**Product**
A water-resistant, standard-size hobby servo: a small position-controlled actuator that turns a horn on command in radio-controlled cars, boats and aircraft.

**Who needs it and why**
- Hobbyists who drive through puddles and replace servos themselves.
- Our brand sells online, one servo per padded bag. Returns come mostly from stripped drives, water damage and parts that do not fit.

**Volume and cost**
- 100,000 a year.
- Factory cost US$5 or less, packed, for a US$15 shelf price.

**Performance at 6 V**
- Stall torque 6 kg cm (0.59 N m); ordinary work up to 2 kg cm.
- 60° in 0.2 s or less, unloaded.
- At least 160° of commanded travel.
- Free play at the horn 1.5° or less.
- Input power 6.6 W or less; supply 4.8 to 6 V.
- A jammed horn must not burn it out.

**Must fit**
- Chassis opening 41 × 20.5 mm; the lead end may be tipped in first.
- Four 4.6 mm mounting holes on 48 × 10 mm, open to the ends.
- Standard 25-tooth, 5.9 mm horn spline, with a 2.6 mm thread-forming horn screw.
- JR-type three-way plug, 2.54 mm pitch; lead at least 250 mm.

**Size and mass**
- Height 48 mm or less, of which 28 mm or less below the mounting face.
- 50 g or less with the lead.

**Environment and handling**
- IP54, 0 to 50 °C.
- Survives a 1 m drop in its bag and a 20 N pull on the lead.

**Maker**
An assembler of small electromechanical goods with its own moulding and machining. Its suppliers cover printed circuits, die casting, springs, powder metal, stampings, rubber, extrusions, turned parts, motors and packaging.

---

**What the horn asks for**

1. **Load cases.** 6 kg cm is 59 N on a horn hole at 10 mm radius. It twists the shaft and also pushes it sideways. Three cases size the servo: a short stall at 0.59 N m, work at 0.2 N m, and a jam that lasts.

**Fitting 243:1 into 40 × 20 mm**

2. **Motor and ratio.** The standard body is 20 mm wide, so I choose a 16 × 17 mm brushed can motor: 15,000 rpm free and 5 mN m stall at 1.4 A. Four stages of 13:59, 11:49, 9:36 and 10:30 give 243:1. The output turns at 15,000 / 243 = 62 rpm, or 60° in 0.16 s.

3. **Torque.** The board limits the motor to 1.1 A, which gives 3.9 mN m. With estimated efficiencies of 0.82 for the meshes and 0.8 for the bearings, and 0.01 N m of seal drag, the horn gets 0.00388 N m × 243 × 0.82 × 0.8 − 0.01 N m = 0.61 N m.

4. **A folded train.** Three equal stages would need 6.2:1 each. On a 10-tooth pinion of module 0.55 that is a 34 mm wheel, too wide for the case. Four stages in a row would put 38 mm between motor and output, and 55 mm over wheel and motor. I therefore stack the three compound gears on two pins, 9 mm apart. The motor sits under the second pin, 20 mm from the output, and wheel and motor together span 36.6 mm.

5. **A hollow second gear.** The motor pinion and the second gear share one axis. A hood on the deck covers the pinion and carries the short pin, and the second gear is a drum that turns over it. The drum starts 3.5 mm below the top of the pin's boss, which saves that much height.

**Teeth against stripping**

6. **Plastic gears.** Metal gears would be stronger, but the cost aim favours moulded ones. At stall the last mesh carries 0.59 N m / 8.25 mm = 72 N, so its module is 0.55 and its face 5.4 mm; the first mesh needs only 0.25 and 1 mm. The three most heavily loaded gears are glass-filled. Their root stress at 0.59 N m is estimated at 71 to 85 MPa, and a tenth more at the current limit with friction added, against 110 for moist PA6-GF30 and 130 for PBT-GF30. Those strengths are for one load at room temperature. Heat and fatigue lower them, so the margin in a 50 °C servo must be worked out before tools are cut; if it is gone, the last two meshes need wider faces or metal. No gear runs against its own material: PA6 on acetal, acetal on PBT, PBT on PA6, PA6 on PBT.

7. **Bearings under the horn.** The output gear runs on a post of the deck and in a bush in the top case, 8.3 mm apart between centres. With the horn load at mid-spline, 5.4 mm above the bush, the bush carries 59 × 13.7 / 8.3 = 97 N, and the teeth add up to 7 N. Over 5.97 × 1.7 mm that is about 10 MPa. Oil-filled sintered bronze suits this slow, loaded bearing and costs less than a ball bearing. Its play is 0.06 mm, because the bore closes when pressed in and the plastic journal grows when warm. The compound gears run on hardened 1.5 mm pins with 0.03 mm of play.

8. **Position and end stops.** A 5 kilohm potentiometer under the deck is keyed into the output gear. Its shaft has 0.1 mm of side play, more than the gear's bearings, so the horn does not load it. Commanded travel is ±90°. A lug meets stops in the top case at ±95°, well inside the potentiometer's 220°.

**Getting heat out and keeping water out**

9. **An aluminium middle.** In a jam the motor takes 5.2 W for 3 s; then the current falls from 1.1 A to 0.25 A, which leaves 0.25² × 6 / 1.4 = 0.27 W. A plastic case would hold that heat in. The motor is therefore glued with heat-conducting glue into a 16.3 mm bore of an aluminium sleeve. A one-piece milled aluminium middle would save a seam, but every floor and post would have to be cut. An extruded sleeve under a moulded deck serves the cost aim better.

10. **Three seams.** Each has a 0.6 mm cord in a 0.43 mm deep groove, squeezed 28%. All three grooves are moulded, two in the deck and one in the cap, so the sleeve needs only flat ends. The shaft ring is squeezed 21%. The screw rings seal on the shanks, so their squeeze does not depend on screw tension.

11. **Lead, wires and board.** The 300 mm lead passes a rubber grommet low in the end wall, and a bead of sealant behind it takes the pull. The board lies beside the motor, pressed on two pegs and backed by the cap's lip. Two wires run to the motor. The potentiometer's three are folded over the board, which gives slack for assembly.

12. **Drop.** The motor is the heaviest piece. Besides its glue, a ring in the cap backs it with 0.2 mm of play.

**How each piece is made**

- Top case, deck and cap: injection moulded in PA6-GF30, with draft on the deep walls. The top case parts at the underside of the tabs and the cap under its rim band, both away from the seal faces. A slide forms the cap's lead window.
- Gears and motor pinion: injection moulded, with gates away from the thrust faces. The fits need gear-grade tools.
- Sleeve: 6063 aluminium, extruded, sawn, milled on both ends and anodised. Its screw ports open inward, so the die needs one core.
- Bush: pressed, sintered and sized.
- Grommet: compression-moulded EPDM.
- Label: die-cut PET.
- Board: two-layer FR4; its electronic parts are not drawn.
- Bought: motor, potentiometer, pins, screws, O-rings, sealant, plug and wire.

**Order of assembly**

1. Press both pins into the deck and screw the potentiometer underneath.
2. Press the pinion onto the motor and glue the motor in from below.
3. Grease and drop in the first, second, output and third gears, with the lug at mid-travel.
4. Fit the shaft ring and oiled bush in the top case, lay the seam ring and close the top.
5. Lay the next ring and slide on the sleeve, with glue round the motor.
6. Solder the potentiometer's wires, press on the board, its lead already through the cap, and solder the motor tags in the open.
7. Slide the cap up the lead while the sealant is wet, then drive four sealed 2 × 30 mm screws.
8. Test, then stick on the label.

For service, the four screws free the top case and give access to the gears. Motor and lead are bonded in and are not meant to be replaced.

**Check against the brief**

- Stall torque: to be tested. The calculated 0.61 N m at 1.1 A is only 3% over the rating and rests on estimated friction. If it falls short, the current limit must rise, and the tooth stresses with it.
- Ordinary work at 2 kg cm, and supply down to 4.8 V: to be tested.
- Speed: to be tested. The 0.16 s is at steady free speed; starting, braking and seal drag add to it.
- Travel: met, 180° against 160°, once the firmware is written to that range.
- Free play: to be tested; estimated at 1.3°.
- Power: to be tested; calculated at 6.4 W. The motor's limit of 1.1 A at 6 V is already 6.6 W, and the board's own electronics need about 10 mA, so that limit alone would miss by about 1%. The board therefore also holds the motor's draw from the supply to 1.05 A, since (1.05 + 0.01) × 6 = 6.4 W; this must still be measured. The stall torque does not suffer: at stall the board chops the voltage, and 1.1 A in the motor takes only 1.1² × 6 / 1.4 = 5.2 W.
- Jammed horn: to be tested, repeated jams included, until sleeve and motor stay cool enough. The sleeve's outside is 120 × 15 mm; at 10 W/m²K and a jam current of 0.5 A, or 0.5² × 6 / 1.4 = 1.1 W, it alone would run about 60 K above the air. The rest of the case helps, but still air at 50 °C is the hard case. At up to 110 °C the bare sleeve would burn fingers, so the board drops the jam current to 0.25 A: 0.25² × 6 / 1.4 = 0.27 W, or with the electronics' 0.06 W about 18 K by the same sum. In air at 50 °C that is 68 °C, within the 65 to 70 °C at which bare metal burns at a one-second touch, so the jam current must fall further (0.2 A would give 63 °C by the same sum) and the sleeve must be measured there. Even at 0.25 A the horn no longer holds a lasting 6 kg cm. With 0.71 mN m from the motor it drives only 0.10 N m, half of ordinary work, so the board returns to the full limit once the command backs away from the jam.
- Chassis opening: met. The body is 40 × 20 mm in 41 × 20.5 mm; the grommet stands out 3.1 mm, so that end goes in first.
- Mounting holes, horn screw and plug: met, with 4.6 mm open holes on 48 × 10 mm, a 2.2 mm hole for the 2.6 mm screw, and three ways at 2.54 mm.
- Spline: to be tested. It has 25 teeth but tapers from 5.95 to 5.85 mm for mould draft; if standard horns do not seat fully, its mould must be corrected.
- Lead: met, 300 mm against 250 mm.
- Height: met, 43.2 mm against 48 mm, with 25 mm against 28 mm below the mounting face.
- Mass: to be tested; estimated at 45 g.
- IP54, temperature range, drop and lead pull: to be tested.
- Cost: not costed. The US$5 must be checked with quotes for 100,000 a year, padded bag included, before release. Plastic gears, the plain bush, the potentiometer and the extruded sleeve serve it.

Weak spots still open: there is no clutch, so a blow on the horn goes into the teeth, and stripped drives are a main cause of returns. The blow's load must be worked out; if the teeth cannot bear it, the drive needs a slipping clutch or metal gears. The gears are sized for short stalls, not endless cycling at stall.

design.py (build123d, millimetres) builds the pieces and their assembly, and ends with product, the parts list, where each made piece names the folder of its shop programs. Its other words: bodies: what moves as one, the first standing still; joins: how the copies of a body hold; joints: a tree, each at 0 in the pose drawn; stops: copies that meet at the end of a range; couples: gears, screws, belts and cables; cables: drawn only; order: each copy with the way it comes from, and how far; show: about six seconds of the product at work; part_of: the larger machine; in_place: wound, tied or threaded where it sits; yearly: how many are made in a year; spec: the ratings, loads, sizes and flows of such a product; drives: what moves each axis; tools: tool points with their payload. Part 1 of 2:

FILE: design.py
"""Standard-size water-resistant hobby servo, 6 kg cm at 6 V.

Case frame: Z along the output shaft from the bottom of the cap, X from the middle toward the motor, Y across.
"""
import math
from collections import namedtuple

from build123d import *


# Case
LENGTH, WIDTH, CORNER_R, SEAM_BREAK = 40, 20, 1, 0.1
BAND_Z, SLEEVE_Z, DECK_Z, SEAM_Z = 4.5, 6.5, 21.5, 24.2
SHOULDER_Z, CROWN_Z, PAD_Z, BOSS_Z, TIP_Z = 34, 36.2, 37.1, 38.4, 43.2
SHOULDER_L, SHOULDER_W, SHOULDER_R = 39.7, 19.2, 0.6
WALL, DRAFT, CORE_DRAFT, CORE_R, LEAD_IN = 1.2, 1, 0.6, 0.4, 0.3
ROOM_L, ROOM_W = LENGTH - 2 * WALL, WIDTH - 2 * WALL
SPIGOT_H, TOP_PLAY, SLEEVE_PLAY = 0.7, 0.1, 0.3  # pilot lips and their play in top case and sleeve
TRAY_L, TRAY_W = ROOM_L - 1.8, ROOM_W - 1.8  # inside the deck's lip
SLEEVE_WALL, MOTOR_BORE_D, CHEEK_X = 1.5, 16.3, 6.5  # the sleeve closes round the motor from its cheeks on
BORE_L, BORE_W = LENGTH - 2 * SLEEVE_WALL, WIDTH - 2 * SLEEVE_WALL
LIP_L, LIP_W = BORE_L - 1.6, BORE_W - 1.6  # inside the cap's lip

# Tabs: the standard servo mounting pattern, 48 x 10
TAB_Z, TAB_T, TAB_SPAN, TAB_W = 25, 4, 55.2, 18
MOUNT_L, MOUNT_W, MOUNT_D, MOUNT_SLOT, SLOT_BLEND_R = 48, 10, 4.6, 2.3, 0.6
RIB_SPAN, RIB_W, RIB_H = 48.6, 2.2, 1.1
TAB_CORE_X, TAB_CORE_L, TAB_CORE_W, TAB_CORE_H = 23.5, 5.4, 2.8, 2.5

# Crown, label pad and boss
CROWN_W, CROWN_FRONT, CROWN_REAR, CROWN_FOOT, CROWN_EDGE_R = 17, -18, 9.5, 12, 0.4
FLUTE_X, FLUTE_PITCH, FLUTE_W, FLUTE_DEPTH, FLUTE_SIDE = -14.6, 4.1, 2.3, 0.3, 0.2
FLUTE_ENDS, FLUTE_SLANTS = (5.6, 6.5, 5.8, 6.1, 6.1), (7, 12)
PAD_X, PAD_L, PAD_W, PAD_FOOT_L, PAD_FOOT_W, PAD_EDGE_R = 6.7, 17.6, 11.2, 20.8, 13.2, 0.3
LABEL_L, LABEL_W, LABEL_T, LABEL_R = 16, 9.6, 0.2, 0.5
BOSS_FOOT_D, BOSS_TOP_D, BOSS_FLAT_D = 12.6, 9.2, 8.5

# Bottom cap and grommet
CAP_STEP, CAP_EDGE_R, NOTCH, NOTCH_R, NOTCH_Z = 0.2, 0.4, 5.1, 2.5, 0.7
LEAD_Z, CORE_D = 3, 1.2
CORE_HOLE_D, CORE_WEB = 1, 0.4  # the grommet's bore, under the ribbon's size
NOSE_W, NOSE_H, NOSE_L, COLLAR_W, COLLAR_H, COLLAR_T = 7, 3.2, 3.3, 8.8, 4.4, 1.3
WINDOW_W, WINDOW_H, WINDOW_R, NECK_SQUEEZE = 5.8, 2.3, 0.8, 0.15
FLANGE_LAP, FLANGE_T, FLANGE_LAND, FLANGE_TAPER = 0.5, 1.6, 0.4, 30  # the grommet's inner flange, whose tip is smaller than the window
GROMMET_X, GROMMET_NECK = CAP_STEP - LENGTH / 2, (LENGTH - LIP_L) / 2 - CAP_STEP + 0.05
POTTING_X, POTTING_L, POTTING_W, POTTING_H = GROMMET_X + GROMMET_NECK + FLANGE_T, 3.4, 7, 3.6

# Case screws and seals
SCREW_L, SCREW_W, SCREW_D, SCREW_LENGTH, SCREW_PITCH, SCREW_THREAD_L = 34.8, 14.8, 2, 30, 0.9, 8
WAFER_D, HEAD_D, HEAD_H, CLEAR_D, PORT_D, PILOT_D = 4.4, 3.8, 1.66, 2.2, 2.4, 1.6
SCREW_BOSS_R, PORT_R, SHELF_R = 2, 2.1, 3.3
SEAM_CORD, SEAM_GROOVE_W, SEAM_GROOVE_H = 0.6, 0.85, 0.43  # squeezed 28%, groove 77% full
SEAM_L, SEAM_W = ROOM_L - TOP_PLAY, ROOM_W - TOP_PLAY  # the grooves' inner wall
SEAM_R = (SEAM_W - SCREW_W) / 2
SCREW_CORD, SCREW_GLAND_D, SCREW_GLAND_H = 0.6, 2.95, 0.8  # squeezed 21% on the shank, whatever the screw's pull
SHAFT_RING_D, SHAFT_CORD, SHAFT_SQUEEZE, SHAFT_GLAND_H = 6, 1.2, 0.25, 1.5  # unstretched and greased

# Gear train, 243 to 1, with stub teeth in the two loaded stages; shift, addendum and depth are in modules
Stage = namedtuple("Stage", "pinion wheel module face shift addendum depth")
STAGES = [Stage(13, 59, 0.25, 1, 0.35, 1, 2.25), Stage(11, 49, 0.3, 1.8, 0.35, 1, 2.25),
          Stage(9, 36, 0.4, 3.4, 0.25, 0.9, 2), Stage(10, 30, 0.55, 5.4, 0.25, 0.9, 2)]
PRESSURE_ANGLE, BACKLASH, ROUND_ROOT = 20, 0.04, 0.45  # backlash of each mesh; height of the root's arc in modules
CENTRES = [stage.module * (stage.pinion + stage.wheel) / 2 for stage in STAGES]
RATIOS = [stage.wheel / stage.pinion for stage in STAGES]
WHEEL_DS = [stage.module * (stage.wheel + 2 * (stage.addendum - stage.shift)) for stage in STAGES]
OUTPUT_X = -10
CENTRE_X = OUTPUT_X + CENTRES[3]
SECOND_X = CENTRE_X + CENTRES[1]
MOTOR_X = CENTRE_X + CENTRES[0]
END_PLAY, STACK_PLAY, WHEEL_GAP = 0.1, 0.08, 0.3  # at each end of a gear; of the two on the centre pin; between wheels
RUNNING_PLAY = 0.03  # on the pins, from core pins ground to size; 1.3 degrees in all at the output
FIRST_Z = DECK_Z + WHEEL_GAP
SECOND_Z = FIRST_Z + STAGES[0].face + WHEEL_GAP
OUTPUT_Z = SECOND_Z + STAGES[1].face + WHEEL_GAP
THIRD_WHEEL_Z = OUTPUT_Z + STAGES[3].face + WHEEL_GAP
TRAIN_TOP_Z = THIRD_WHEEL_Z + STAGES[2].face
PIN_D, PIN_PRESS, PIN_BOSS_D, PIN_LEAD_IN = 1.5, 0.015, 3.4, 0.15  # each pin is pressed into the deck, and snug in the top case
PIN_BORE = PIN_D + RUNNING_PLAY
PIN_TOP_Z, PIN_END_GAP, CENTRE_PIN_L, SECOND_PIN_L = 35.9, 0.2, 16, 12
CRUSH, CRUSH_RIB_R = 0.06, 0.25  # how deep the ridges of bush and pegs bite; the key's ribs bite half as deep
DRUM_D, DRUM_TOP_Z, DRUM_ROOF_T = 10.2, THIRD_WHEEL_Z - WHEEL_GAP, 1.5
THIRD_HUB_D, THIRD_HUB_Z, THIRD_RIM_D, OUTPUT_RIM_D, WEB = 4.2, 33.4, 11, 12.2, 1.7
GATE_R, SECOND_GATE_R, DIMPLE_D, DIMPLE_H = 3.4, 5.5, 1.8, 0.25  # gates lie sunk in the webs, away from the thrust faces

# Output shaft: the standard 25-tooth servo spline on 5.9
SPLINE_TEETH, SPLINE_D, SPLINE_ROOT_D, SPLINE_L, SPLINE_RUN_OUT = 25, 5.9, 5.4, 4.7, 0.6
SPLINE_TAPER = 0.05  # over size at the foot and under it at the tip: the mould's least draft, on which the horn wedges snug
SPLINE_CREST, SPLINE_FOOT = 0.25, 0.8  # a tooth's widths, as shares of the pitch
HORN_HOLE_D, HORN_HOLE_L = 2.2, 7  # for a 2.6 mm thread-forming horn screw
BUSH_BORE, BUSH_D, BUSH_L, BUSH_Z, BUSH_CHAMFER, BUSH_LAND = 6.03, 9, 1.9, 34.5, 0.1, 0.15
BUSH_PLAY = 0.06  # the bore is sized over, since it closes when the bush is pressed in and the journal grows when warm
BUSH_KNURL_D, BUSH_RIDGES = 9.4, 24
JOURNAL_D, THRUST_D, SHAFT_HOLE_D, WHEEL_ROOM_D = BUSH_BORE - BUSH_PLAY, 6.6, 6.2, 17.6
SHAFT_GLAND_D = JOURNAL_D + 2 * (SHAFT_CORD - SHAFT_SQUEEZE)
TRAVEL, OVERTRAVEL = 180, 5  # the controller's range, and how far past each end of it the hard stops stand
LUG_ANGLE, LUG_R, LUG_H, STOP_T = 34, (5.1, 7.3), 2.2, 2.2

# Deck
FLOOR_Z, FLOOR_TOP_Z, RECESS_D = 20.3, 22.7, WHEEL_DS[0] + 0.3
POST_BORE, POST_PLAY, POST_TOP_Z, HUB_D = 5.3, 0.06, 29.2, 7.6  # more play than on the pins, since post and bore are both moulded
POST_D = POST_BORE - POST_PLAY
POT_BOSS_D, POT_BOSS_Z, POT_SEAT_Z = 4, 24.4, 21.2
HOOD_D, HOOD_ROOF_Z, HOOD_T, HOOD_BORES, HOOD_PIN_Z = 6.9, 23.3, 1, (4.7, 4.5), 26.6
CRADLE_H, CRADLE_ANGLE, GLUE_GAP = 6, 110, 0.1
MOTOR_PILOT_PLAY, POT_PILOT_PLAY = 0.04, 0.1
BOARD_PLAY, MOTOR_PLAY = 0.1, 0.2  # so that neither board nor motor holds a seam open
BOARD_POST_D, PEG_HOLE_D, PEG_L, PEG_RIDGES = 2.6, 1.4, 1.4, 6
BOARD_POSTS = [(x, y) for x in (-13.6, -0.8) for y in (-6.5, 6.5)]
BOARD_PEGS = BOARD_POSTS[1:3]

# Motor and potentiometer
MOTOR_D, MOTOR_L, MOTOR_SHOULDER, MOTOR_BOSS_D, MOTOR_BOSS_H, MOTOR_TAIL_D, MOTOR_TAIL_H = 16, 17, 1, 6, 1.1, 5, 1
MOTOR_SHAFT_D, MOTOR_PEG_R, MOTOR_PEG_D, MOTOR_TAG_R, MOTOR_TAG_L = 1.5, 5.5, 1.6, 5.5, 1.6
ARMATURE_D, MOTOR_END_WALLS, UNIT_PLAY = 11.4, (2.5, 1.8), 0.05
MOTOR_KNURL_D, MOTOR_KNURL_ROOT_D, MOTOR_RIDGES = 1.7, 1.3, 10
PINION_Z, PINION_L, PINION_BORE = 21.6, 1.4, 1.47
POT_L, POT_W, POT_H, POT_FLANGE_T, POT_EAR_Y, POT_PILOT_D, POT_PILOT_H = 11, 8.4, 5, 1, 6.3, 5, 0.7
POT_SHAFT_D, POT_FLATS, POT_SHAFT_TOP_Z, POT_TAG_X, POT_TAG_L, POT_SCREW_LENGTH = 3, 2, 33, -15, 1.8, 5
POT_SIDE_PLAY, POT_END_PLAY, POT_TAIL_D = 0.1, 0.3, 2  # looser than the output's bearings, which so take all of its loads
WIPER_D, WIPER_Z = 7, (-3.5, -2)
KEY_PLAY, KEY_RIB_PITCH = 0.15, 1.3

# Board and its wire holes
BOARD_Z, BOARD_T, BOARD_X, BOARD_W, PAD_PITCH = 7.5, 0.8, (-18.2, 1.6), 16.4, 2.2
LEAD_PAD_X, POT_PAD_X, MOTOR_PAD_X, MOTOR_PAD_Y, WIRE_HOLE_D = -8.6, -16.7, 0.2, 3.5, 0.8
LEAD_PADS = [(LEAD_PAD_X, k * PAD_PITCH) for k in (1, 0, -1)]  # ground, supply, pulse
POT_PADS = [(POT_PAD_X, k * PAD_PITCH) for k in (1, 0, -1)]  # 3.3 V, wiper, ground
MOTOR_PADS = [(MOTOR_PAD_X, k * MOTOR_PAD_Y) for k in (-1, 1)]
FOLD_X = -3  # where the slack of the potentiometer's wires turns back

# Plug: JR-type servo socket, three ways at 2.54
PLUG_L, PLUG_W, PLUG_T, PLUG_PITCH = 14, 7.9, 2.7, 2.54

# Ratings at 6 V, torques in N m; all but the rated stall torque are estimates
VOLTS, STALL_AMPS, IDLE_AMPS, MOTOR_TORQUE, MOTOR_RPM, RATED_STALL = 6, 1.4, 0.06, 0.005, 15000, 0.59
LIMIT_AMPS, LIMIT_SECONDS, HOLD_AMPS = 1.1, 3, 0.25  # the motor's current limit, and what it falls back to in a lasting stall until the command backs away
SUPPLY_AMPS, LOGIC_AMPS = 1.05, 0.01  # the limit on the motor's draw from the supply, and what the board's own electronics take
MESH_EFFICIENCY, BEARING_EFFICIENCY, SEAL_DRAG = 0.82, 0.8, 0.01  # four meshes; pins, post and bush under a horn's load; shaft ring
LIMIT_TORQUE = MOTOR_TORQUE * (LIMIT_AMPS - IDLE_AMPS) / (STALL_AMPS - IDLE_AMPS)
STALL_TORQUE = round(LIMIT_TORQUE * math.prod(RATIOS) * MESH_EFFICIENCY * BEARING_EFFICIENCY - SEAL_DRAG, 2)

CAP_FOOT_X = LENGTH / 2 - CAP_STEP - BAND_Z * math.tan(math.radians(DRAFT))
SPAN_X, SPAN_Z = TAB_SPAN / 2 - (CAP_FOOT_X - CAP_EDGE_R), TAB_Z - CAP_EDGE_R
LEAN = math.atan2(SPAN_X, SPAN_Z) - math.asin(CAP_EDGE_R / math.hypot(SPAN_X, SPAN_Z))
CASE = Plane((0, 0, TAB_SPAN / 2 * math.cos(LEAN) - TAB_Z * math.sin(LEAN)),
             x_dir=(0, -math.sin(LEAN), -math.cos(LEAN)), z_dir=(0, -math.cos(LEAN), math.sin(LEAN)))
POSE = CASE.location
SCREWS = [(i * SCREW_L / 2, j * SCREW_W / 2) for i in (-1, 1) for j in (-1, 1)]
ON_BASE = (Align.CENTER, Align.CENTER, Align.MIN)


def level(z):
    return Plane.XY.offset(z)


def polar(radius, degrees):
    return radius * math.cos(math.radians(degrees)), radius * math.sin(math.radians(degrees))


def gear_outline(stage, teeth, shift, z, turn=0):
    """Involute teeth with fully rounded roots at height z, the first one `turn` degrees from +X."""
    pressure = math.radians(PRESSURE_ANGLE)
    base = stage.module * teeth / 2 * math.cos(pressure)
    tip = stage.module * (teeth / 2 + stage.addendum + shift)
    root = tip - stage.depth * stage.module
    foot = root + ROUND_ROOT * stage.module
    involute = lambda angle: math.tan(angle) - angle
    at_base = (math.pi / 2 + 2 * shift * math.tan(pressure) - BACKLASH / 2 / stage.module) / teeth + involute(pressure)
    half = lambda r: math.degrees(at_base - involute(math.acos(min(base / r, 1))))
    start = max(base, foot)
    radii = [start + (tip - start) * (k / 4) ** 1.5 for k in range(5)]
    with BuildSketch(level(z)) as outline:
        with BuildLine():
            for k in range(teeth):
                middle, pitch = turn + 360 * k / teeth, 360 / teeth
                for side in (-1, 1):
                    Spline([polar(r, middle + side * half(r)) for r in radii])
                    if foot < base:
                        Line(polar(foot, middle + side * half(base)), polar(base, middle + side * half(base)))
                ThreePointArc(polar(tip, middle - half(tip)), polar(tip, middle), polar(tip, middle + half(tip)))
                ThreePointArc(polar(foot, middle + half(start)), polar(root, middle + pitch / 2), polar(foot, middle + pitch - half(start)))
        make_face()
    return outline.sketch


def pinion_outline(stage, z, turn=0):
    return gear_outline(stage, stage.pinion, stage.shift, z, turn)


def wheel_outline(stage, z):
    return gear_outline(stage, stage.wheel, -stage.shift, z)


def sector(inner, outer, start, end, z, x=0):
    """A part of a ring about (x, 0), between two angles."""
    with BuildSketch(level(z).shift_origin((x, 0, z))) as outline:
        with BuildLine():
            for radius in (inner, outer):
                CenterArc((0, 0), radius, start, end - start)
            for angle in (start, end):
                Line(polar(inner, angle), polar(outer, angle))
        make_face()
    return outline.sketch


def corner_blocks(reach, radius=None):
    """The four corners of the case, each reaching so far past its screw."""
    side = LENGTH - SCREW_L + 2 * reach
    with BuildSketch() as blocks:
        with GridLocations(LENGTH, WIDTH, 2, 2):
            RectangleRounded(side, side, radius or reach)
    return blocks.sketch


def seam_groove(z):
    with BuildSketch(level(z)) as groove:
        RectangleRounded(SEAM_L + 2 * SEAM_GROOVE_W, SEAM_W + 2 * SEAM_GROOVE_W, SEAM_R + SEAM_GROOVE_W)
        RectangleRounded(SEAM_L, SEAM_W, SEAM_R, mode=Mode.SUBTRACT)
    return groove.sketch


def spigot_outline(length, width, play):
    """What enters a room of the sleeve or the top case, clear of its corners."""
    with BuildSketch() as outline:
        Rectangle(length - play, width - play)
        add(corner_blocks(PORT_R + play / 2, 0.6), mode=Mode.SUBTRACT)
    return outline.sketch


def sleeve_spigot():
    """What enters the sleeve beside the motor, up to the cheeks."""
    with BuildSketch() as outline:
        add(spigot_outline(BORE_L, BORE_W, SLEEVE_PLAY))
        with Locations((CHEEK_X - SLEEVE_PLAY / 2, 0)):
            Rectangle(WIDTH, WIDTH, align=(Align.MIN, Align.CENTER), mode=Mode.SUBTRACT)
    return outline.sketch


def knurl(root_d, crest_d, ridges, z):
    with BuildSketch(level(z)) as outline:
        Polygon(*[polar((crest_d, root_d)[k % 2] / 2, 180 * k / ridges) for k in range(2 * ridges)], align=None)
    return outline.sketch


def turned(points, x=0, y=0):
    """A solid of revolution about the upright through (x, y), from (diameter, z) pairs."""
    with BuildPart() as solid:
        with BuildSketch(Plane.XZ.shift_origin((x, 0, 0)).offset(-y)):
            Polygon((0, points[0][1]), *[(d / 2, z) for d, z in points], (0, points[-1][1]), align=None)
        revolve(axis=Axis((x, y, 0), (0, 0, 1)))
    return solid.part


def socket(d, mouth_z, end_z, x=0, y=0, lead=LEAD_IN):
    """A hole with a lead-in at its mouth."""
    return turned([(d + 2 * lead, mouth_z), (d, mouth_z + math.copysign(lead, end_z - mouth_z)), (d, end_z)], x, y)


def ring_pocket(hub_d, rim_d, mouth_z, floor_z):
    """The drafted, round-cornered recess between a wheel's hub and its rim."""
    lean = abs(floor_z - mouth_z) * math.tan(math.radians(1.5 * DRAFT))
    with BuildPart() as recess:
        with BuildSketch(Plane.XZ) as section:
            Polygon((hub_d / 2, mouth_z), (rim_d / 2, mouth_z), (rim_d / 2 - lean, floor_z), (hub_d / 2 + lean, floor_z), align=None)
            fillet(section.vertices().filter_by(lambda v: abs(v.Y - floor_z) < 1e-6), CORE_R)
        revolve(axis=Axis.Z)
    return recess.part


def dimple(radius):
    """The recess under a wheel that hides the stub of its gate."""
    return turned([(DIMPLE_D, 0), (DIMPLE_D - DIMPLE_H, DIMPLE_H)], radius)


def flute(k, side, inner, z):
    """One slanted groove of the crown, from `inner` out over its edge."""
    def edge(which, y):
        x = FLUTE_X + k * FLUTE_PITCH + which * FLUTE_W + (y - CROWN_W / 2) * math.tan(math.radians(FLUTE_SLANTS[which]))
        return x, side * y
    with BuildSketch(level(z)) as outline:
        Polygon(*[edge(0, inner), edge(1, inner), edge(1, WIDTH / 2), edge(0, WIDTH / 2)][::side], align=None)
    return outline.sketch


def pocket(outline, depth, taper):
    """A drafted room with a rounded floor, along the outline's normal."""
    with BuildPart() as room:
        extrude(outline, depth, taper=taper)
        fillet(room.faces().sort_by(Axis((0, 0, 0), outline.face().normal_at()))[-1].edges(), CORE_R)
    return room.part


def crown():
    """The raised top, with a ramp at each end and five grooves a side."""
    foot_z, front = SHOULDER_Z - WALL, 0.05 - SHOULDER_L / 2
    with BuildPart() as top:
        with BuildSketch(level(foot_z)):
            Rectangle(LENGTH, CROWN_W + 0.3)
        extrude(amount=PAD_Z - foot_z, taper=3)
        with BuildSketch(Plane.XZ):
            Polygon((front, foot_z), (CROWN_FOOT, foot_z), (CROWN_FOOT, SHOULDER_Z), (CROWN_REAR, CROWN_Z),
                    (CROWN_FRONT, CROWN_Z), (front, SHOULDER_Z + 0.4), align=None)
        extrude(amount=WIDTH, both=True, mode=Mode.INTERSECT)
        flanks = top.faces().filter_by(lambda face: abs(face.normal_at().Y) > 0.9)
        fillet(flanks.edges().filter_by(lambda edge: edge.center().Z > SHOULDER_Z or edge.center().X < CROWN_FRONT), CROWN_EDGE_R)
        for k, inner in enumerate(FLUTE_ENDS):
            for side in (-1, 1):
                extrude(flute(k, side, inner, CROWN_Z - FLUTE_DEPTH), FLUTE_DEPTH, mode=Mode.SUBTRACT)
                extrude(flute(k, side, CROWN_W / 2 - FLUTE_SIDE, foot_z), CROWN_Z - foot_z, mode=Mode.SUBTRACT)
    return top.part


def make_top_case():
    roof_z, crown_roof_z, pad_roof_z = SHOULDER_Z - WALL, CROWN_Z - WALL, PAD_Z - LABEL_T - WALL
    seat_d, gland_z = BUSH_KNURL_D - 2 * CRUSH, BUSH_Z + BUSH_L
    with BuildPart() as case:
        add([top_case_body(), crown(), tabs(), label_pad()])
        add(turned([(BOSS_FOOT_D, crown_roof_z), (BOSS_FOOT_D, CROWN_Z), (BOSS_TOP_D, BOSS_Z - 0.1), (BOSS_FLAT_D, BOSS_Z)], OUTPUT_X))
        # gear room in three steps, relieved round the output wheel and the third wheel
        with BuildSketch(level(SEAM_Z)):
            Rectangle(ROOM_L, ROOM_W)
            add(corner_blocks(SCREW_BOSS_R), mode=Mode.SUBTRACT)
        extrude(amount=roof_z - SEAM_Z, taper=CORE_DRAFT, mode=Mode.SUBTRACT)
        add(turned([(WHEEL_ROOM_D, SEAM_Z), (WHEEL_ROOM_D - 0.16, roof_z)], OUTPUT_X), mode=Mode.SUBTRACT)
        with BuildSketch(level(roof_z)):
            with Locations(((CROWN_FRONT + CROWN_REAR) / 2, 0)):
                RectangleRounded(CROWN_REAR - CROWN_FRONT - 0.6, CROWN_W - 1.8, 0.6)
            add(corner_blocks(PORT_R - 0.1), mode=Mode.SUBTRACT)
        extrude(amount=crown_roof_z - roof_z, taper=3, mode=Mode.SUBTRACT)
        add(turned([(WHEEL_DS[2] + 0.45, roof_z), (WHEEL_DS[2] + 0.4, BUSH_Z + 0.1)], CENTRE_X), mode=Mode.SUBTRACT)
        with BuildSketch(level(roof_z), mode=Mode.PRIVATE) as under_pad:
            with Locations((PAD_X, 0)):
                RectangleRounded(LABEL_L, LABEL_W, CORNER_R)
        add(pocket(under_pad.sketch, pad_roof_z - roof_z, 5), mode=Mode.SUBTRACT)
        # travel stops
        stop = 180 - TRAVEL / 2 - OVERTRAVEL - LUG_ANGLE / 2
        for width, bottom, top in ((ROOM_W + 0.4, THIRD_WHEEL_Z, roof_z), (CROWN_W - 1, roof_z, crown_roof_z)):
            with BuildSketch(level(bottom)):
                for side, face in ((1, Align.MAX), (-1, Align.MIN)):
                    with Locations(Pos(OUTPUT_X, 0) * Rot(0, 0, side * stop) * Pos(LUG_R[0], 0)):
                        Rectangle(WIDTH, STOP_T, align=(Align.MIN, face))
                Rectangle(LENGTH, width, mode=Mode.INTERSECT)
            extrude(amount=top - bottom)
        # bush seat, shaft gland and the pins' sockets
        add(turned([(seat_d + 2.2, BUSH_Z), (seat_d + 2.5, crown_roof_z)], OUTPUT_X))
        add(socket(seat_d, BUSH_Z, gland_z, OUTPUT_X), mode=Mode.SUBTRACT)
        add(socket(SHAFT_GLAND_D, gland_z, gland_z + SHAFT_GLAND_H, OUTPUT_X, lead=0.1), mode=Mode.SUBTRACT)
        with Locations((OUTPUT_X, 0, BOSS_Z)):
            Hole(SHAFT_HOLE_D / 2)
        for x, mouth_z in ((CENTRE_X, THIRD_HUB_Z + STACK_PLAY), (SECOND_X, TRAIN_TOP_Z + END_PLAY)):
            add(turned([(PIN_BOSS_D, mouth_z), (PIN_BOSS_D + 0.3, pad_roof_z)], x))
            add(socket(PIN_D, mouth_z, PIN_TOP_Z + PIN_END_GAP, x, lead=0.25), mode=Mode.SUBTRACT)
        # drafted pilot holes of the case screws
        for x, y in SCREWS:
            add(turned([(CLEAR_D, SEAM_Z), (PILOT_D + 0.1, SEAM_Z + 0.4), (PILOT_D - 0.05, roof_z - 0.3)], x, y), mode=Mode.SUBTRACT)
        # the tabs are cored from below
        for side in (-1, 1):
            with BuildSketch(level(TAB_Z), mode=Mode.PRIVATE) as under_tab:
                with Locations((side * TAB_CORE_X, 0)):
                    RectangleRounded(TAB_CORE_L, TAB_CORE_W, 0.6)
            add(pocket(under_tab.sketch, TAB_CORE_H, 2), mode=Mode.SUBTRACT)
    return case.part


def top_case_body():
    with BuildPart() as body:
        with BuildSketch(level(TAB_Z)) as outline:
            RectangleRounded(LENGTH, WIDTH, CORNER_R)
        with BuildSketch(level(SHOULDER_Z)):
            RectangleRounded(SHOULDER_L, SHOULDER_W, CORNER_R)
        loft(ruled=True)
        fillet(body.edges().group_by(Axis.Z)[-1], SHOULDER_R)
        extrude(outline.sketch, SEAM_Z - TAB_Z)
        chamfer(body.edges().group_by(Axis.Z)[0], SEAM_BREAK)
    return body.part


def tabs():
    with BuildPart() as plate:
        with BuildSketch(level(TAB_Z)):
            RectangleRounded(TAB_SPAN, TAB_W, CORNER_R)
            with GridLocations(MOUNT_L, MOUNT_W, 2, 2):
                Circle(MOUNT_D / 2, mode=Mode.SUBTRACT)
            with GridLocations(TAB_SPAN, MOUNT_W, 2, 2):
                Rectangle(TAB_SPAN - MOUNT_L, MOUNT_SLOT, mode=Mode.SUBTRACT)
        extrude(amount=TAB_T, taper=CORE_DRAFT)
        throat_x = MOUNT_L / 2 + math.sqrt(MOUNT_D ** 2 - MOUNT_SLOT ** 2) / 2
        upright = plate.edges().filter_by_position(Axis.Z, TAB_Z + 1, TAB_Z + TAB_T - 1)
        fillet(upright.filter_by(lambda edge: abs(abs(edge.center().X) - throat_x) < 0.1), SLOT_BLEND_R)
        fillet(plate.edges().group_by(Axis.Z)[-1], 0.2)
        with BuildSketch(level(TAB_Z + TAB_T)):
            SlotOverall(RIB_SPAN, RIB_W)
        extrude(amount=RIB_H, taper=3)
        fillet(plate.edges().group_by(Axis.Z)[-1], 0.45)
    return plate.part


def label_pad():
    with BuildPart() as pad:
        for z, length, width in ((SHOULDER_Z, PAD_FOOT_L, PAD_FOOT_W), (PAD_Z, PAD_L, PAD_W)):
            with BuildSketch(level(z)):
                with Locations((PAD_X, 0)):
                    RectangleRounded(length, width, 0.4)
        loft(ruled=True)
        fillet(pad.edges().group_by(Axis.Z)[-1], PAD_EDGE_R)
        with BuildSketch(level(PAD_Z)):
            with Locations((PAD_X, 0)):
                RectangleRounded(LABEL_L + 0.4, LABEL_W + 0.4, LABEL_R)
        extrude(amount=-LABEL_T, mode=Mode.SUBTRACT)
    return pad.part


def pinion_room():
    # the bore under the deck's hood, in which the motor pinion turns
    return turned([(HOOD_BORES[0], DECK_Z), (HOOD_BORES[1], HOOD_ROOF_Z)], MOTOR_X)


def board_peg(x, y):
    # a pointed peg whose ridges bite into the board's hole
    foot_z, crest_d = BOARD_Z + BOARD_T, PEG_HOLE_D + 2 * CRUSH
    with BuildPart() as peg:
        with Locations((x, y, 0)):
            add(extrude(knurl(PEG_HOLE_D - 0.2, crest_d, PEG_RIDGES, foot_z), -PEG_L, mode=Mode.PRIVATE))
        add(turned([(crest_d - 0.7, foot_z - PEG_L), (crest_d + 0.1, BOARD_Z), (crest_d + 0.1, foot_z)], x, y), mode=Mode.INTERSECT)
    return peg.part


def make_gear_deck():
    cradle_r = MOTOR_D / 2 + GLUE_GAP
    with BuildPart() as deck:
        with BuildSketch(level(DECK_Z)):
            RectangleRounded(LENGTH, WIDTH, CORNER_R)
        extrude(amount=SEAM_Z - DECK_Z)
        # a pilot and a ring groove on each side
        with BuildSketch(level(SEAM_Z)):
            add(spigot_outline(ROOM_L, ROOM_W, TOP_PLAY))
        extrude(amount=SPIGOT_H)
        chamfer(deck.edges().group_by(Axis.Z)[-1], LEAD_IN)
        with BuildSketch(level(DECK_Z)):
            add(sleeve_spigot())
            with Locations((MOTOR_X, 0)):
                Circle((MOTOR_BORE_D - SLEEVE_PLAY) / 2)
        extrude(amount=FLOOR_Z - DECK_Z)
        chamfer(deck.edges().group_by(Axis.Z)[0], LEAD_IN)
        extrude(seam_groove(SEAM_Z), -SEAM_GROOVE_H, mode=Mode.SUBTRACT)
        extrude(seam_groove(DECK_Z), SEAM_GROOVE_H, mode=Mode.SUBTRACT)
        # gear tray
        with BuildSketch(level(SEAM_Z + SPIGOT_H), mode=Mode.PRIVATE) as tray:
            Rectangle(TRAY_L, TRAY_W)
            add(corner_blocks(PORT_R, 1.6), mode=Mode.SUBTRACT)
            fillet(tray.vertices().filter_by(lambda v: abs(v.X) > TRAY_L / 2 - 0.1 or abs(v.Y) > TRAY_W / 2 - 0.1), 0.6)
        add(pocket(-tray.sketch.face(), SEAM_Z + SPIGOT_H - FLOOR_TOP_Z, 0), mode=Mode.SUBTRACT)
        # thrust collar, screw bosses, and the hood with the second pin's boss, all cleared so that the first gear drops straight in
        add(turned([(HUB_D + 0.1, FLOOR_TOP_Z), (HUB_D, OUTPUT_Z - END_PLAY)], OUTPUT_X))
        for side in (-1, 1):
            add(turned([(POT_BOSS_D + 0.1, FLOOR_TOP_Z - CORE_R), (POT_BOSS_D, POT_BOSS_Z)], OUTPUT_X, side * POT_EAR_Y))
        add(turned([(HOOD_D + 0.1, FLOOR_TOP_Z), (HOOD_D, HOOD_ROOF_Z + HOOD_T)], MOTOR_X))
        add(turned([(PIN_BOSS_D + 0.1, HOOD_ROOF_Z), (PIN_BOSS_D, HOOD_PIN_Z)], SECOND_X))
        add(turned([(RECESS_D - 0.04, DECK_Z), (RECESS_D + 0.06, HOOD_PIN_Z)], CENTRE_X), mode=Mode.SUBTRACT)
        # output post and the centre pin's boss
        add(turned([(POST_D, FLOOR_TOP_Z), (POST_D, POST_TOP_Z - LEAD_IN), (POST_D - 2 * LEAD_IN, POST_TOP_Z)], OUTPUT_X))
        add(turned([(PIN_BOSS_D, DECK_Z), (PIN_BOSS_D - 0.1, FIRST_Z - STACK_PLAY)], CENTRE_X))
        # underside: the cradle that shuts the sleeve's motor bore, the foot of the centre pin's boss and the motor's peg
        cradle = sector(cradle_r, cradle_r + WALL, 180 - CRADLE_ANGLE / 2, 180 + CRADLE_ANGLE / 2, FLOOR_Z, MOTOR_X)
        extrude(-cradle.face(), CRADLE_H, taper=CORE_DRAFT)
        add(turned([(PIN_BOSS_D - 0.3, FLOOR_Z - MOTOR_SHOULDER), (PIN_BOSS_D - 0.2, FLOOR_Z)], CENTRE_X))
        add(turned([(2 * cradle_r + 0.1, FLOOR_Z - MOTOR_SHOULDER), (2 * (cradle_r - MOTOR_SHOULDER) + 0.1, FLOOR_Z)], MOTOR_X), mode=Mode.SUBTRACT)
        add(turned([(MOTOR_PEG_D - 0.5, FLOOR_Z - 0.9), (MOTOR_PEG_D - 0.2, FLOOR_Z - 0.6), (MOTOR_PEG_D - 0.2, FLOOR_Z)], MOTOR_X, MOTOR_PEG_R))
        # posts that carry the board, two of them with pegs
        for x, y in BOARD_POSTS:
            add(turned([(BOARD_POST_D - 0.3, BOARD_Z + BOARD_T), (BOARD_POST_D, FLOOR_Z)], x, y))
        add([board_peg(x, y) for x, y in BOARD_PEGS])
        # seats of motor, potentiometer and pins, and the screws' holes
        add(socket(MOTOR_BOSS_D + MOTOR_PILOT_PLAY, FLOOR_Z, DECK_Z, MOTOR_X, lead=0.2), mode=Mode.SUBTRACT)
        add(pinion_room(), mode=Mode.SUBTRACT)
        add(socket(POT_PILOT_D + POT_PILOT_PLAY, FLOOR_Z, POT_SEAT_Z, OUTPUT_X), mode=Mode.SUBTRACT)
        add(turned([(POT_SHAFT_D + 0.3, POT_SEAT_Z), (POT_SHAFT_D + 0.45, POST_TOP_Z)], OUTPUT_X), mode=Mode.SUBTRACT)
        for x, mouth_z, length in ((CENTRE_X, FIRST_Z - STACK_PLAY, CENTRE_PIN_L), (SECOND_X, HOOD_PIN_Z, SECOND_PIN_L)):
            add(socket(PIN_D - PIN_PRESS, mouth_z, PIN_TOP_Z - length, x, lead=PIN_LEAD_IN), mode=Mode.SUBTRACT)
        for side in (-1, 1):
            add(socket(PILOT_D, FLOOR_Z, POT_BOSS_Z, OUTPUT_X, side * POT_EAR_Y), mode=Mode.SUBTRACT)
        with Locations([(x, y, SEAM_Z) for x, y in SCREWS]):
            Hole(CLEAR_D / 2)
    return deck.part


def sleeve_section():
    with BuildSketch() as section:
        Rectangle(LENGTH, WIDTH)
        # the board's room and the bore that carries the motor and takes its heat
        with Locations((-BORE_L / 2, 0)):
            Rectangle(BORE_L / 2 + CHEEK_X, BORE_W, align=(Align.MIN, Align.CENTER), mode=Mode.SUBTRACT)
        add(corner_blocks(PORT_R, 0.1))
        with Locations((MOTOR_X, 0)):
            Circle(MOTOR_BORE_D / 2, mode=Mode.SUBTRACT)
        # an open screw port in each corner
        Rectangle(SCREW_L / 2, SCREW_W, align=(Align.MAX, Align.CENTER), mode=Mode.SUBTRACT)
        for x, y in SCREWS[2:]:
            with Locations(Pos(x, y) * Rot(0, 0, math.degrees(math.atan2(y, x - MOTOR_X)))):
                Rectangle(2 * PORT_D, PILOT_D, align=(Align.MAX, Align.CENTER), mode=Mode.SUBTRACT)
        with Locations(SCREWS):
            Circle(PORT_D / 2, mode=Mode.SUBTRACT)
        fillet(section.face().inner_wires()[0].vertices(), 0.35)
        RectangleRounded(LENGTH, WIDTH, CORNER_R, mode=Mode.INTERSECT)
    return section.sketch


def make_sleeve():
    with BuildPart() as sleeve:
        extrude(sleeve_section(), DECK_Z - SLEEVE_Z)
    return sleeve.part


def cap_room(z):
    # inside of the cap, widened round the motor
    with BuildSketch(level(z)) as room:
        Rectangle(LIP_L, LIP_W)
        add(corner_blocks(PORT_R - 0.1), mode=Mode.SUBTRACT)
        with Locations((MOTOR_X, 0)):
            Circle(MOTOR_D / 2 + MOTOR_PLAY + 0.05)
    return room.sketch


def window_plane(x=0):
    return Plane((x, 0, LEAD_Z), x_dir=(0, 1, 0), z_dir=(1, 0, 0))


def window():
    # the opening in the cap's end wall that grips the grommet
    with BuildPart() as opening:
        with BuildSketch(window_plane(-LENGTH / 2 - 1)):
            RectangleRounded(WINDOW_W, WINDOW_H, WINDOW_R)
        extrude(amount=(LENGTH - LIP_L) / 2 + 1.5)
    return opening.part


def make_bottom_cap():
    tail_z, gland_z, lip_z = FLOOR_Z - MOTOR_L - MOTOR_PLAY, NOTCH_Z + SCREW_GLAND_H, BOARD_Z - BOARD_PLAY
    with BuildPart() as cap:
        # drafted tray with a notch at each corner, under a rim band
        with BuildSketch(Plane((0, 0, BAND_Z), x_dir=(1, 0, 0), z_dir=(0, 0, -1))):
            RectangleRounded(LENGTH - 2 * CAP_STEP, WIDTH - 2 * CAP_STEP, CORNER_R)
        extrude(amount=BAND_Z, taper=DRAFT)
        fillet(cap.edges().group_by(Axis.Z)[0], CAP_EDGE_R)
        for z, less in ((0, 0), (NOTCH_Z, NOTCH_Z * math.tan(math.radians(10)))):
            with BuildSketch(level(z)):
                RectangleRounded(2 * (NOTCH - less), 2 * (NOTCH - less), NOTCH_R - less)
        notch = loft(ruled=True, mode=Mode.PRIVATE)
        with GridLocations(LENGTH, WIDTH, 2, 2):
            add(notch, mode=Mode.SUBTRACT)
        with BuildSketch(level(BAND_Z)):
            RectangleRounded(LENGTH, WIDTH, CORNER_R)
        extrude(amount=SLEEVE_Z - BAND_Z)
        # pilot lip, which keeps the board on its pegs, and ring groove
        with BuildSketch(level(SLEEVE_Z)):
            add(sleeve_spigot())
        extrude(amount=lip_z - SLEEVE_Z)
        chamfer(cap.edges().group_by(Axis.Z)[-1], LEAD_IN)
        extrude(seam_groove(SLEEVE_Z), -SEAM_GROOVE_H, mode=Mode.SUBTRACT)
        # room, with a shelf over each notch
        extrude(-cap_room(lip_z).face(), lip_z - WALL, taper=CORE_DRAFT, mode=Mode.SUBTRACT)
        with BuildSketch(level(WALL)):
            add(corner_blocks(SHELF_R))
            Rectangle(ROOM_L, ROOM_W, mode=Mode.INTERSECT)
        extrude(amount=NOTCH_Z)
        # ring that backs the motor
        add(turned([(MOTOR_TAIL_D + 3, WALL), (MOTOR_TAIL_D + 2.8, tail_z)], MOTOR_X))
        add(socket(MOTOR_TAIL_D + 0.9, tail_z, WALL, MOTOR_X, lead=0.2), mode=Mode.SUBTRACT)
        # the grommet's window
        add(window(), mode=Mode.SUBTRACT)
        # screw holes, each with a ring gland in the floor of the notch, on which the head bears
        for x, y in SCREWS:
            add(turned([(SCREW_GLAND_D + 0.15, NOTCH_Z), (SCREW_GLAND_D, NOTCH_Z + 0.15), (SCREW_GLAND_D, gland_z),
                        (CLEAR_D + 0.05, gland_z), (CLEAR_D, BAND_Z), (CLEAR_D, SLEEVE_Z)], x, y), mode=Mode.SUBTRACT)
    return cap.part


def make_grommet():
    """Along Z from the cap's outer wall (z = 0) outward."""
    with BuildPart() as grommet:
        with BuildSketch():
            RectangleRounded(COLLAR_W, COLLAR_H, 0.7)
        extrude(amount=COLLAR_T)
        fillet(grommet.edges().group_by(Axis.Z)[-1], 0.3)
        with BuildSketch(level(COLLAR_T)):
            RectangleRounded(NOSE_W, NOSE_H, 0.6)
        extrude(amount=NOSE_L - COLLAR_T, taper=2)
        fillet(grommet.edges().group_by(Axis.Z)[-1], 0.3)
        # neck, oversize in the window, and a flange with a lead-in behind it
        with BuildSketch():
            RectangleRounded(WINDOW_W + 2 * NECK_SQUEEZE, WINDOW_H + 2 * NECK_SQUEEZE, WINDOW_R + NECK_SQUEEZE)
        extrude(amount=-GROMMET_NECK)
        with BuildSketch(Plane((0, 0, -GROMMET_NECK), x_dir=(1, 0, 0), z_dir=(0, 0, -1))):
            RectangleRounded(WINDOW_W + 2 * FLANGE_LAP, WINDOW_H + 2 * FLANGE_LAP, WINDOW_R + FLANGE_LAP / 2)
        extrude(amount=FLANGE_LAND)
        extrude(grommet.faces().sort_by(Axis.Z)[0], FLANGE_T - FLANGE_LAND, taper=FLANGE_TAPER)
        # a three-lobed bore that seals and grips the ribbon, with a funnel to thread it by
        with BuildSketch():
            with GridLocations(CORE_D, 0, 3, 1):
                Circle(CORE_HOLE_D / 2)
            Rectangle(2 * CORE_D, CORE_WEB)
        extrude(amount=2 * NOSE_L, both=True, mode=Mode.SUBTRACT)
        with BuildSketch(Plane((0, 0, NOSE_L), x_dir=(1, 0, 0), z_dir=(0, 0, -1))):
            SlotCenterToCenter(2 * CORE_D, CORE_D + LEAD_IN)
        extrude(amount=1.2, taper=25, mode=Mode.SUBTRACT)
    return grommet.part


def make_potting():
    # the bead of sealant behind the grommet that anchors the lead to the cap's floor, from z = 0 on the floor
    with BuildPart() as bead:
        Box(POTTING_L, POTTING_W, POTTING_H, align=(Align.MIN, Align.CENTER, Align.MIN))
        fillet(bead.edges().filter_by(Axis.X).group_by(Axis.Z)[-1], 1.5)
        with BuildSketch(Plane.YZ):
            with Locations((0, LEAD_Z - WALL)):
                SlotCenterToCenter(2 * CORE_D, CORE_D)
        extrude(amount=POTTING_L, mode=Mode.SUBTRACT)
    return bead.part


def make_label():
    with BuildPart() as label:
        with BuildSketch():
            RectangleRounded(LABEL_L, LABEL_W, LABEL_R)
        extrude(amount=LABEL_T)
    return label.part


def make_motor_pinion():
    # pressed onto the knurl of the motor shaft
    with BuildPart() as pinion:
        extrude(pinion_outline(STAGES[0], 0), PINION_L)
        add(socket(PINION_BORE, 0, PINION_L, lead=0.1), mode=Mode.SUBTRACT)
    return pinion.part


def make_first_gear():
    # lowest on the centre pin
    face, top = STAGES[0].face, OUTPUT_Z - STACK_PLAY - FIRST_Z
    with BuildPart() as gear:
        extrude(wheel_outline(STAGES[0], 0), face)
        extrude(pinion_outline(STAGES[1], face), top - face)
        add(dimple(GATE_R), mode=Mode.SUBTRACT)
        add(socket(PIN_BORE, top, 0, lead=0.1), mode=Mode.SUBTRACT)
        add(socket(PIN_BORE, 0, face, lead=PIN_LEAD_IN), mode=Mode.SUBTRACT)
    return gear.part


def make_second_gear():
    # a drum that covers the deck's hood
    face, drum, top = STAGES[1].face, DRUM_TOP_Z - SECOND_Z, TRAIN_TOP_Z - SECOND_Z
    hub = HOOD_PIN_Z + END_PLAY - SECOND_Z
    with BuildPart() as gear:
        extrude(wheel_outline(STAGES[1], 0), face)
        add(turned([(DRUM_D + 0.15, face), (DRUM_D, drum - 0.4), (DRUM_D - 0.8, drum)]))
        extrude(pinion_outline(STAGES[2], drum), top - drum)
        add(ring_pocket(PIN_BOSS_D, DRUM_D - 2, 0, drum - DRUM_ROOF_T), mode=Mode.SUBTRACT)
        Cylinder(PIN_BOSS_D / 2 + 0.5, hub, align=ON_BASE, mode=Mode.SUBTRACT)
        add(dimple(SECOND_GATE_R), mode=Mode.SUBTRACT)
        add(socket(PIN_BORE, hub, top, lead=PIN_LEAD_IN), mode=Mode.SUBTRACT)
    return gear.part


def make_third_gear():
    # above the first gear on the centre pin, pinion down; its hub is sunk, so that the top case's boss bears long on the pin
    under, hub, top = THIRD_WHEEL_Z - OUTPUT_Z, THIRD_HUB_Z - OUTPUT_Z, TRAIN_TOP_Z - OUTPUT_Z
    with BuildPart() as gear:
        extrude(pinion_outline(STAGES[3], 0, 180 / STAGES[3].pinion), under)
        extrude(wheel_outline(STAGES[2], under), top - under)
        add(ring_pocket(THIRD_HUB_D, THIRD_RIM_D, top, under + WEB), mode=Mode.SUBTRACT)
        with Locations((0, 0, hub)):
            Cylinder(THIRD_HUB_D / 2 + 0.5, top - hub, align=ON_BASE, mode=Mode.SUBTRACT)
        add(socket(PIN_BORE, 0, hub, lead=PIN_LEAD_IN), mode=Mode.SUBTRACT)
    return gear.part


def keyed(d, flats, z):
    with BuildSketch(level(z)) as outline:
        Circle(d / 2)
        Rectangle(2 * d, flats, mode=Mode.INTERSECT)
    return outline.sketch


def spline_outline(z, less):
    """V serrations, `less` smaller and thinner than at half height."""
    crest, foot = SPLINE_CREST - less / 2, SPLINE_FOOT - less / 2
    tooth = ((SPLINE_ROOT_D, -foot), (SPLINE_D, -crest), (SPLINE_D, crest), (SPLINE_ROOT_D, foot))
    with BuildSketch(level(z)) as outline:
        Polygon(*[polar((d - less) / 2, 360 * (k + share / 2) / SPLINE_TEETH) for k in range(SPLINE_TEETH) for d, share in tooth], align=None)
    return outline.sketch


def make_output_gear():
    face, collar, tip = STAGES[3].face, BUSH_Z - END_PLAY - OUTPUT_Z, TIP_Z - OUTPUT_Z
    post, key = POST_TOP_Z + WHEEL_GAP - OUTPUT_Z, POT_SHAFT_TOP_Z - POST_TOP_Z
    with BuildPart() as gear:
        # spline with a chamfered tip; it runs out in a cone that leads the shaft ring onto the journal
        loft([spline_outline(tip - SPLINE_L, -SPLINE_TAPER), spline_outline(tip, SPLINE_TAPER)], ruled=True)
        add(turned([(THRUST_D, 0), (THRUST_D, tip - 0.8), (SPLINE_ROOT_D - 0.2, tip)]), mode=Mode.INTERSECT)
        add(turned([(THRUST_D + 0.1, face), (THRUST_D, collar), (JOURNAL_D, collar), (JOURNAL_D, tip - SPLINE_L),
                    (SPLINE_ROOT_D - 0.1, tip - SPLINE_L + SPLINE_RUN_OUT)]))
        add(socket(HORN_HOLE_D, tip, tip - HORN_HOLE_L, lead=0.2), mode=Mode.SUBTRACT)
        # wheel cored from below, with its stop lug
        extrude(wheel_outline(STAGES[3], 0), face)
        extrude(sector(*LUG_R, 180 - LUG_ANGLE / 2, 180 + LUG_ANGLE / 2, face), LUG_H)
        add(ring_pocket(HUB_D, OUTPUT_RIM_D, 0, face - WEB), mode=Mode.SUBTRACT)
        # bearing on the deck's post; the potentiometer's key, with four light ribs against lost motion
        add(socket(POST_BORE, 0, post, lead=0.2), mode=Mode.SUBTRACT)
        extrude(keyed(POT_SHAFT_D + KEY_PLAY, POT_FLATS + KEY_PLAY, post), key, taper=CORE_DRAFT, mode=Mode.SUBTRACT)
        with BuildSketch(level(post + key / 2)):
            with GridLocations(KEY_RIB_PITCH, POT_FLATS + 2 * CRUSH_RIB_R - CRUSH, 2, 2):
                Circle(CRUSH_RIB_R)
        extrude(amount=key / 2)
    return gear.part


def bush_outline():
    return knurl(BUSH_D, BUSH_KNURL_D, BUSH_RIDGES, BUSH_CHAMFER)


def make_bush():
    # oil-filled plain bearing of the output shaft, ridged to bite into its seat
    end_d = BUSH_D - 2 * BUSH_LAND
    with BuildPart() as bush:
        add(turned([(end_d - 2 * BUSH_CHAMFER, 0), (end_d, BUSH_CHAMFER), (end_d, BUSH_L - BUSH_CHAMFER), (end_d - 2 * BUSH_CHAMFER, BUSH_L)]))
        extrude(bush_outline(), BUSH_L - 2 * BUSH_CHAMFER)
        add(turned([(BUSH_BORE + 2 * BUSH_CHAMFER, 0), (BUSH_BORE, BUSH_CHAMFER), (BUSH_BORE, BUSH_L - BUSH_CHAMFER),
                    (BUSH_BORE + 2 * BUSH_CHAMFER, BUSH_L)]), mode=Mode.SUBTRACT)
    return bush.part


def board_outline():
    with BuildSketch() as outline:
        with Locations((sum(BOARD_X) / 2, 0)):
            RectangleRounded(BOARD_X[1] - BOARD_X[0], BOARD_W, 0.5)
        add(corner_blocks(PORT_R + 0.15, 0.5), mode=Mode.SUBTRACT)
    return outline.sketch


def make_board():
    # the servo amplifier, beside the motor
    with BuildPart() as board:
        extrude(board_outline(), BOARD_T)
        with Locations(LEAD_PADS + POT_PADS + MOTOR_PADS):
            Hole(WIRE_HOLE_D / 2)
        with Locations(BOARD_PEGS):
            Hole(PEG_HOLE_D / 2)
    return board.part


def make_motor():
    # can, bearings and tags, from the front face at z = 0
    back, front, bore = MOTOR_END_WALLS[0] - MOTOR_L, -MOTOR_END_WALLS[1], MOTOR_SHAFT_D + RUNNING_PLAY
    with BuildPart() as motor:
        add(turned([(MOTOR_TAIL_D - 0.6, -MOTOR_L - MOTOR_TAIL_H), (MOTOR_TAIL_D, -MOTOR_L - MOTOR_TAIL_H + 0.3), (MOTOR_TAIL_D, -MOTOR_L),
                    (MOTOR_D - 2 * LEAD_IN, -MOTOR_L), (MOTOR_D, LEAD_IN - MOTOR_L), (MOTOR_D, -MOTOR_SHOULDER), (MOTOR_D - 2 * MOTOR_SHOULDER, 0),
                    (MOTOR_BOSS_D, 0), (MOTOR_BOSS_D, MOTOR_BOSS_H)]))
        add(turned([(bore, -MOTOR_L - 0.3), (bore, back), (ARMATURE_D + 0.6, back), (ARMATURE_D + 0.6, front), (bore, front), (bore, MOTOR_BOSS_H)]),
            mode=Mode.SUBTRACT)
        with GridLocations(0, 2 * MOTOR_PEG_R, 1, 2):
            Hole(MOTOR_PEG_D / 2, 1.2)
        with Locations([(0, side * MOTOR_TAG_R, -MOTOR_L - MOTOR_TAG_L) for side in (-1, 1)]):
            Box(0.3, 1.5, MOTOR_TAG_L, align=ON_BASE)
    return motor.part

def make_motor_rotor():
    # armature, commutator and the shaft with its knurled end
    back, front = MOTOR_END_WALLS[0] - MOTOR_L + UNIT_PLAY, -MOTOR_END_WALLS[1] - UNIT_PLAY
    end, commutator_d = PINION_Z + PINION_L - FLOOR_Z, MOTOR_SHAFT_D + 2
    with BuildPart() as rotor:
        extrude(knurl(MOTOR_KNURL_ROOT_D, MOTOR_KNURL_D, MOTOR_RIDGES, end - PINION_L), PINION_L)
        add(turned([(commutator_d, 0), (commutator_d, end - 1), (MOTOR_KNURL_ROOT_D - 0.1, end)]), mode=Mode.INTERSECT)
        add(turned([(MOTOR_SHAFT_D, -MOTOR_L - 0.25), (MOTOR_SHAFT_D, back), (commutator_d, back), (commutator_d, back + 2.5), (ARMATURE_D, back + 2.5),
                    (ARMATURE_D, front - 1), (commutator_d, front - 1), (commutator_d, front), (MOTOR_SHAFT_D, front), (MOTOR_SHAFT_D, end - PINION_L)]))
    return rotor.part


def make_potentiometer():
    # from its mounting face at z = 0
    floor, roof, bore = WIPER_Z[0] - POT_END_PLAY, WIPER_Z[1] + POT_END_PLAY, POT_SHAFT_D + POT_SIDE_PLAY
    with BuildPart() as pot:
        with BuildSketch():
            RectangleRounded(POT_L, POT_W, 1)
        extrude(amount=-POT_H)
        with BuildSketch():
            SlotCenterToCenter(2 * POT_EAR_Y, 4, rotation=90)
            with GridLocations(0, 2 * POT_EAR_Y, 1, 2):
                Circle(CLEAR_D / 2, mode=Mode.SUBTRACT)
        extrude(amount=-POT_FLANGE_T)
        Cylinder(POT_PILOT_D / 2, POT_PILOT_H, align=ON_BASE)
        add(turned([(POT_TAIL_D + 0.3, -POT_H), (POT_TAIL_D + 0.3, floor), (WIPER_D + 0.2, floor), (WIPER_D + 0.2, roof), (bore, roof), (bore, POT_PILOT_H)]),
            mode=Mode.SUBTRACT)
        with Locations([(POT_TAG_X - OUTPUT_X, y, -POT_H - POT_TAG_L) for _, y in POT_PADS]):
            Box(0.3, 1, POT_TAG_L, align=ON_BASE)
    return pot.part


def make_potentiometer_shaft():
    # wiper disc and double-flatted shaft; its tail rests on an anvil while the output gear is pushed on
    flats_z, top = POST_TOP_Z - FLOOR_Z, POT_SHAFT_TOP_Z - FLOOR_Z
    with BuildPart() as shaft:
        add(turned([(POT_TAIL_D, -POT_H), (POT_TAIL_D, WIPER_Z[0]), (WIPER_D, WIPER_Z[0]), (WIPER_D, WIPER_Z[1]),
                    (POT_SHAFT_D, WIPER_Z[1]), (POT_SHAFT_D, flats_z)]))
        extrude(keyed(POT_SHAFT_D, POT_FLATS, flats_z), top - flats_z)
        chamfer(shaft.edges().group_by(Axis.Z)[-1], LEAD_IN)
    return shaft.part


def make_pin(length):
    with BuildPart() as pin:
        Cylinder(PIN_D / 2, length, align=ON_BASE)
        chamfer(pin.edges().filter_by(GeomType.CIRCLE), PIN_LEAD_IN)
    return pin.part


def screw(length, head):
    """A thread-forming screw with a cross recess; head: (diameter, z) pairs from its bearing face up."""
    top = head[-1][1]
    with BuildPart() as solid:
        add(turned([(0.4, -length), (SCREW_D, 1.6 - length), (SCREW_D, 0), *head]))
        with BuildSketch(Plane((0, 0, top), z_dir=(0, 0, -1))):
            Rectangle(2.1, 0.5)
            Rectangle(0.5, 2.1)
        cross = extrude(amount=1, mode=Mode.PRIVATE)
        add(cross & turned([(0.9, top - 1), (2.1, top)]), mode=Mode.SUBTRACT)
    return solid.part


def make_potentiometer_screw():
    return screw(POT_SCREW_LENGTH, [(HEAD_D, 0), (HEAD_D, 0.96), (3.3, 1.4), (2.6, HEAD_H)])


def make_case_screw():
    # its wide, flat head lies flush in the cap's notch
    return screw(SCREW_LENGTH, [(WAFER_D, 0), (WAFER_D, NOTCH_Z - 0.2), (WAFER_D - 0.4, NOTCH_Z)])


def make_o_ring(bore, cord):
    with BuildPart() as ring:
        Torus((bore + cord) / 2, cord / 2)
    return ring.part


def make_seam_ring():
    # a thin O-ring as it lies in its groove
    with BuildPart() as ring:
        with BuildSketch(mode=Mode.PRIVATE) as way:
            RectangleRounded(SEAM_L + SEAM_GROOVE_W, SEAM_W + SEAM_GROOVE_W, SEAM_R + SEAM_GROOVE_W / 2)
        with BuildSketch(Plane.YZ):
            with Locations(((SEAM_W + SEAM_GROOVE_W) / 2, 0)):
                Circle(SEAM_CORD / 2)
        sweep(path=way.wire())
    return ring.part


def make_plug():
    # from the wire end at x = 0, keyed by two chamfers, with its sockets and latch windows
    with BuildPart() as plug:
        Box(PLUG_L, PLUG_W, PLUG_T, align=(Align.MIN, Align.CENTER, Align.MIN))
        chamfer(plug.edges().filter_by(Axis.X).group_by(Axis.Z)[-1], 0.6)
        with Locations([(PLUG_L, k * PLUG_PITCH, PLUG_T / 2) for k in (-1, 0, 1)]):
            Box(12, 1, 1, mode=Mode.SUBTRACT)
        with Locations([(0, k * PLUG_PITCH, PLUG_T / 2) for k in (-1, 0, 1)]):
            Box(4, 1.7, 1.7, mode=Mode.SUBTRACT)
        with Locations([(PLUG_L / 2, k * PLUG_PITCH, PLUG_T) for k in (-1, 0, 1)]):
            Box(3, 1.4, 0.7, mode=Mode.SUBTRACT)
    return plug.part


def at(x, y, z):
    """A point of the case frame in the product's frame."""
    return list(CASE.from_local_coords((x, y, z)))


def way(x, y, z):
    return list(CASE.x_dir * x + CASE.y_dir * y + CASE.z_dir * z)


# The lead, 300 long, in the product's frame: the middle core's points, each with the way to the black core
LEAD_ROUTE = [((1.6, 6.6, 45), (0.9, -0.4, 0)), ((5, 11, 46.6), (0.7, -0.6, 0.4)), ((11.5, 19.5, 46), (0.6, -0.5, 0.6)),
              ((21, 32, 43.2), (0.6, -0.3, 0.7)), ((30, 44, 39.6), (0.5, -0.2, 0.8)), ((48, 62, 31), (0.1, 0.4, 0.9)), ((76, 70, 17), (0.3, 0.9, 0.4)),
              ((106, 56, 4), (0.8, 0.6, 0)), ((120, 22, 0.7), (1, 0, 0)), ((112, -14, 0.7), (0.9, -0.5, 0)), ((86, -36, 0.7), (0.4, -0.9, 0))]
PLUG_AT, PLUG_HEADING = (52, -47, 0), 195
PLUG_PLACE = Pos(PLUG_AT) * Rot(0, 0, PLUG_HEADING)


def lead_core(k, pad):
    """One core from its hole in the board to its socket in the plug; k is its place across the ribbon."""
    outside = [Vector(at(GROMMET_X - NOSE_L, k * CORE_D, LEAD_Z))]
    outside += [Vector(point) + Vector(across).normalized() * k * CORE_D for point, across in LEAD_ROUTE]
    outside += [(PLUG_PLACE * Pos(x, k * pitch, PLUG_T / 2)).position for x, pitch in ((-8, CORE_D), (2, PLUG_PITCH))]
    heading = [*polar(1, PLUG_HEADING), 0]
    return [["case", at(*pad, BOARD_Z), way(0, 0, -1)],
            ["case", at(POTTING_X + POTTING_L, k * CORE_D, LEAD_Z), way(-1, 0, 0)],
            ["case", list(outside[0]), way(-1, 0, 0)],
            *[["case", list(b), list((c - a).normalized())] for a, b, c in zip(outside, outside[1:-2], outside[2:])],
            *[["case", list(point), heading] for point in outside[-2:]]]


def motor_wire(pad):
    """From a motor tag, along the motor's back and up to the board."""
    side, z = math.copysign(1, pad[1]), FLOOR_Z - MOTOR_L - MOTOR_TAG_L + 0.6
    return [["case", at(MOTOR_X - 0.15, side * MOTOR_TAG_R, z), way(-1, 0, 0)],
            ["case", at(pad[0] + BOARD_Z - z, side * MOTOR_TAG_R, z), way(-1, 0, 0)], ["case", at(*pad, BOARD_Z), way(0, 0, 1)]]


def pot_wire(pad):
    """From a potentiometer tag in a fold over the board."""
    (x, y), top, bottom = pad, FLOOR_Z - POT_H - 0.7, BOARD_Z + BOARD_T + 2.4
    bend = (top - bottom) / 2
    return [["case", at(POT_TAG_X + 0.15, y, top), way(1, 0, 0)], ["case", at(FOLD_X, y, top), way(1, 0, 0)],
            ["case", at(FOLD_X + bend, y, top - bend), way(0, 0, -1)], ["case", at(FOLD_X, y, bottom), way(-1, 0, 0)],
            ["case", at(x + 2.4, y, bottom), way(-1, 0, 0)], ["case", at(x, y, BOARD_Z + BOARD_T), way(0, 0, -1)]]
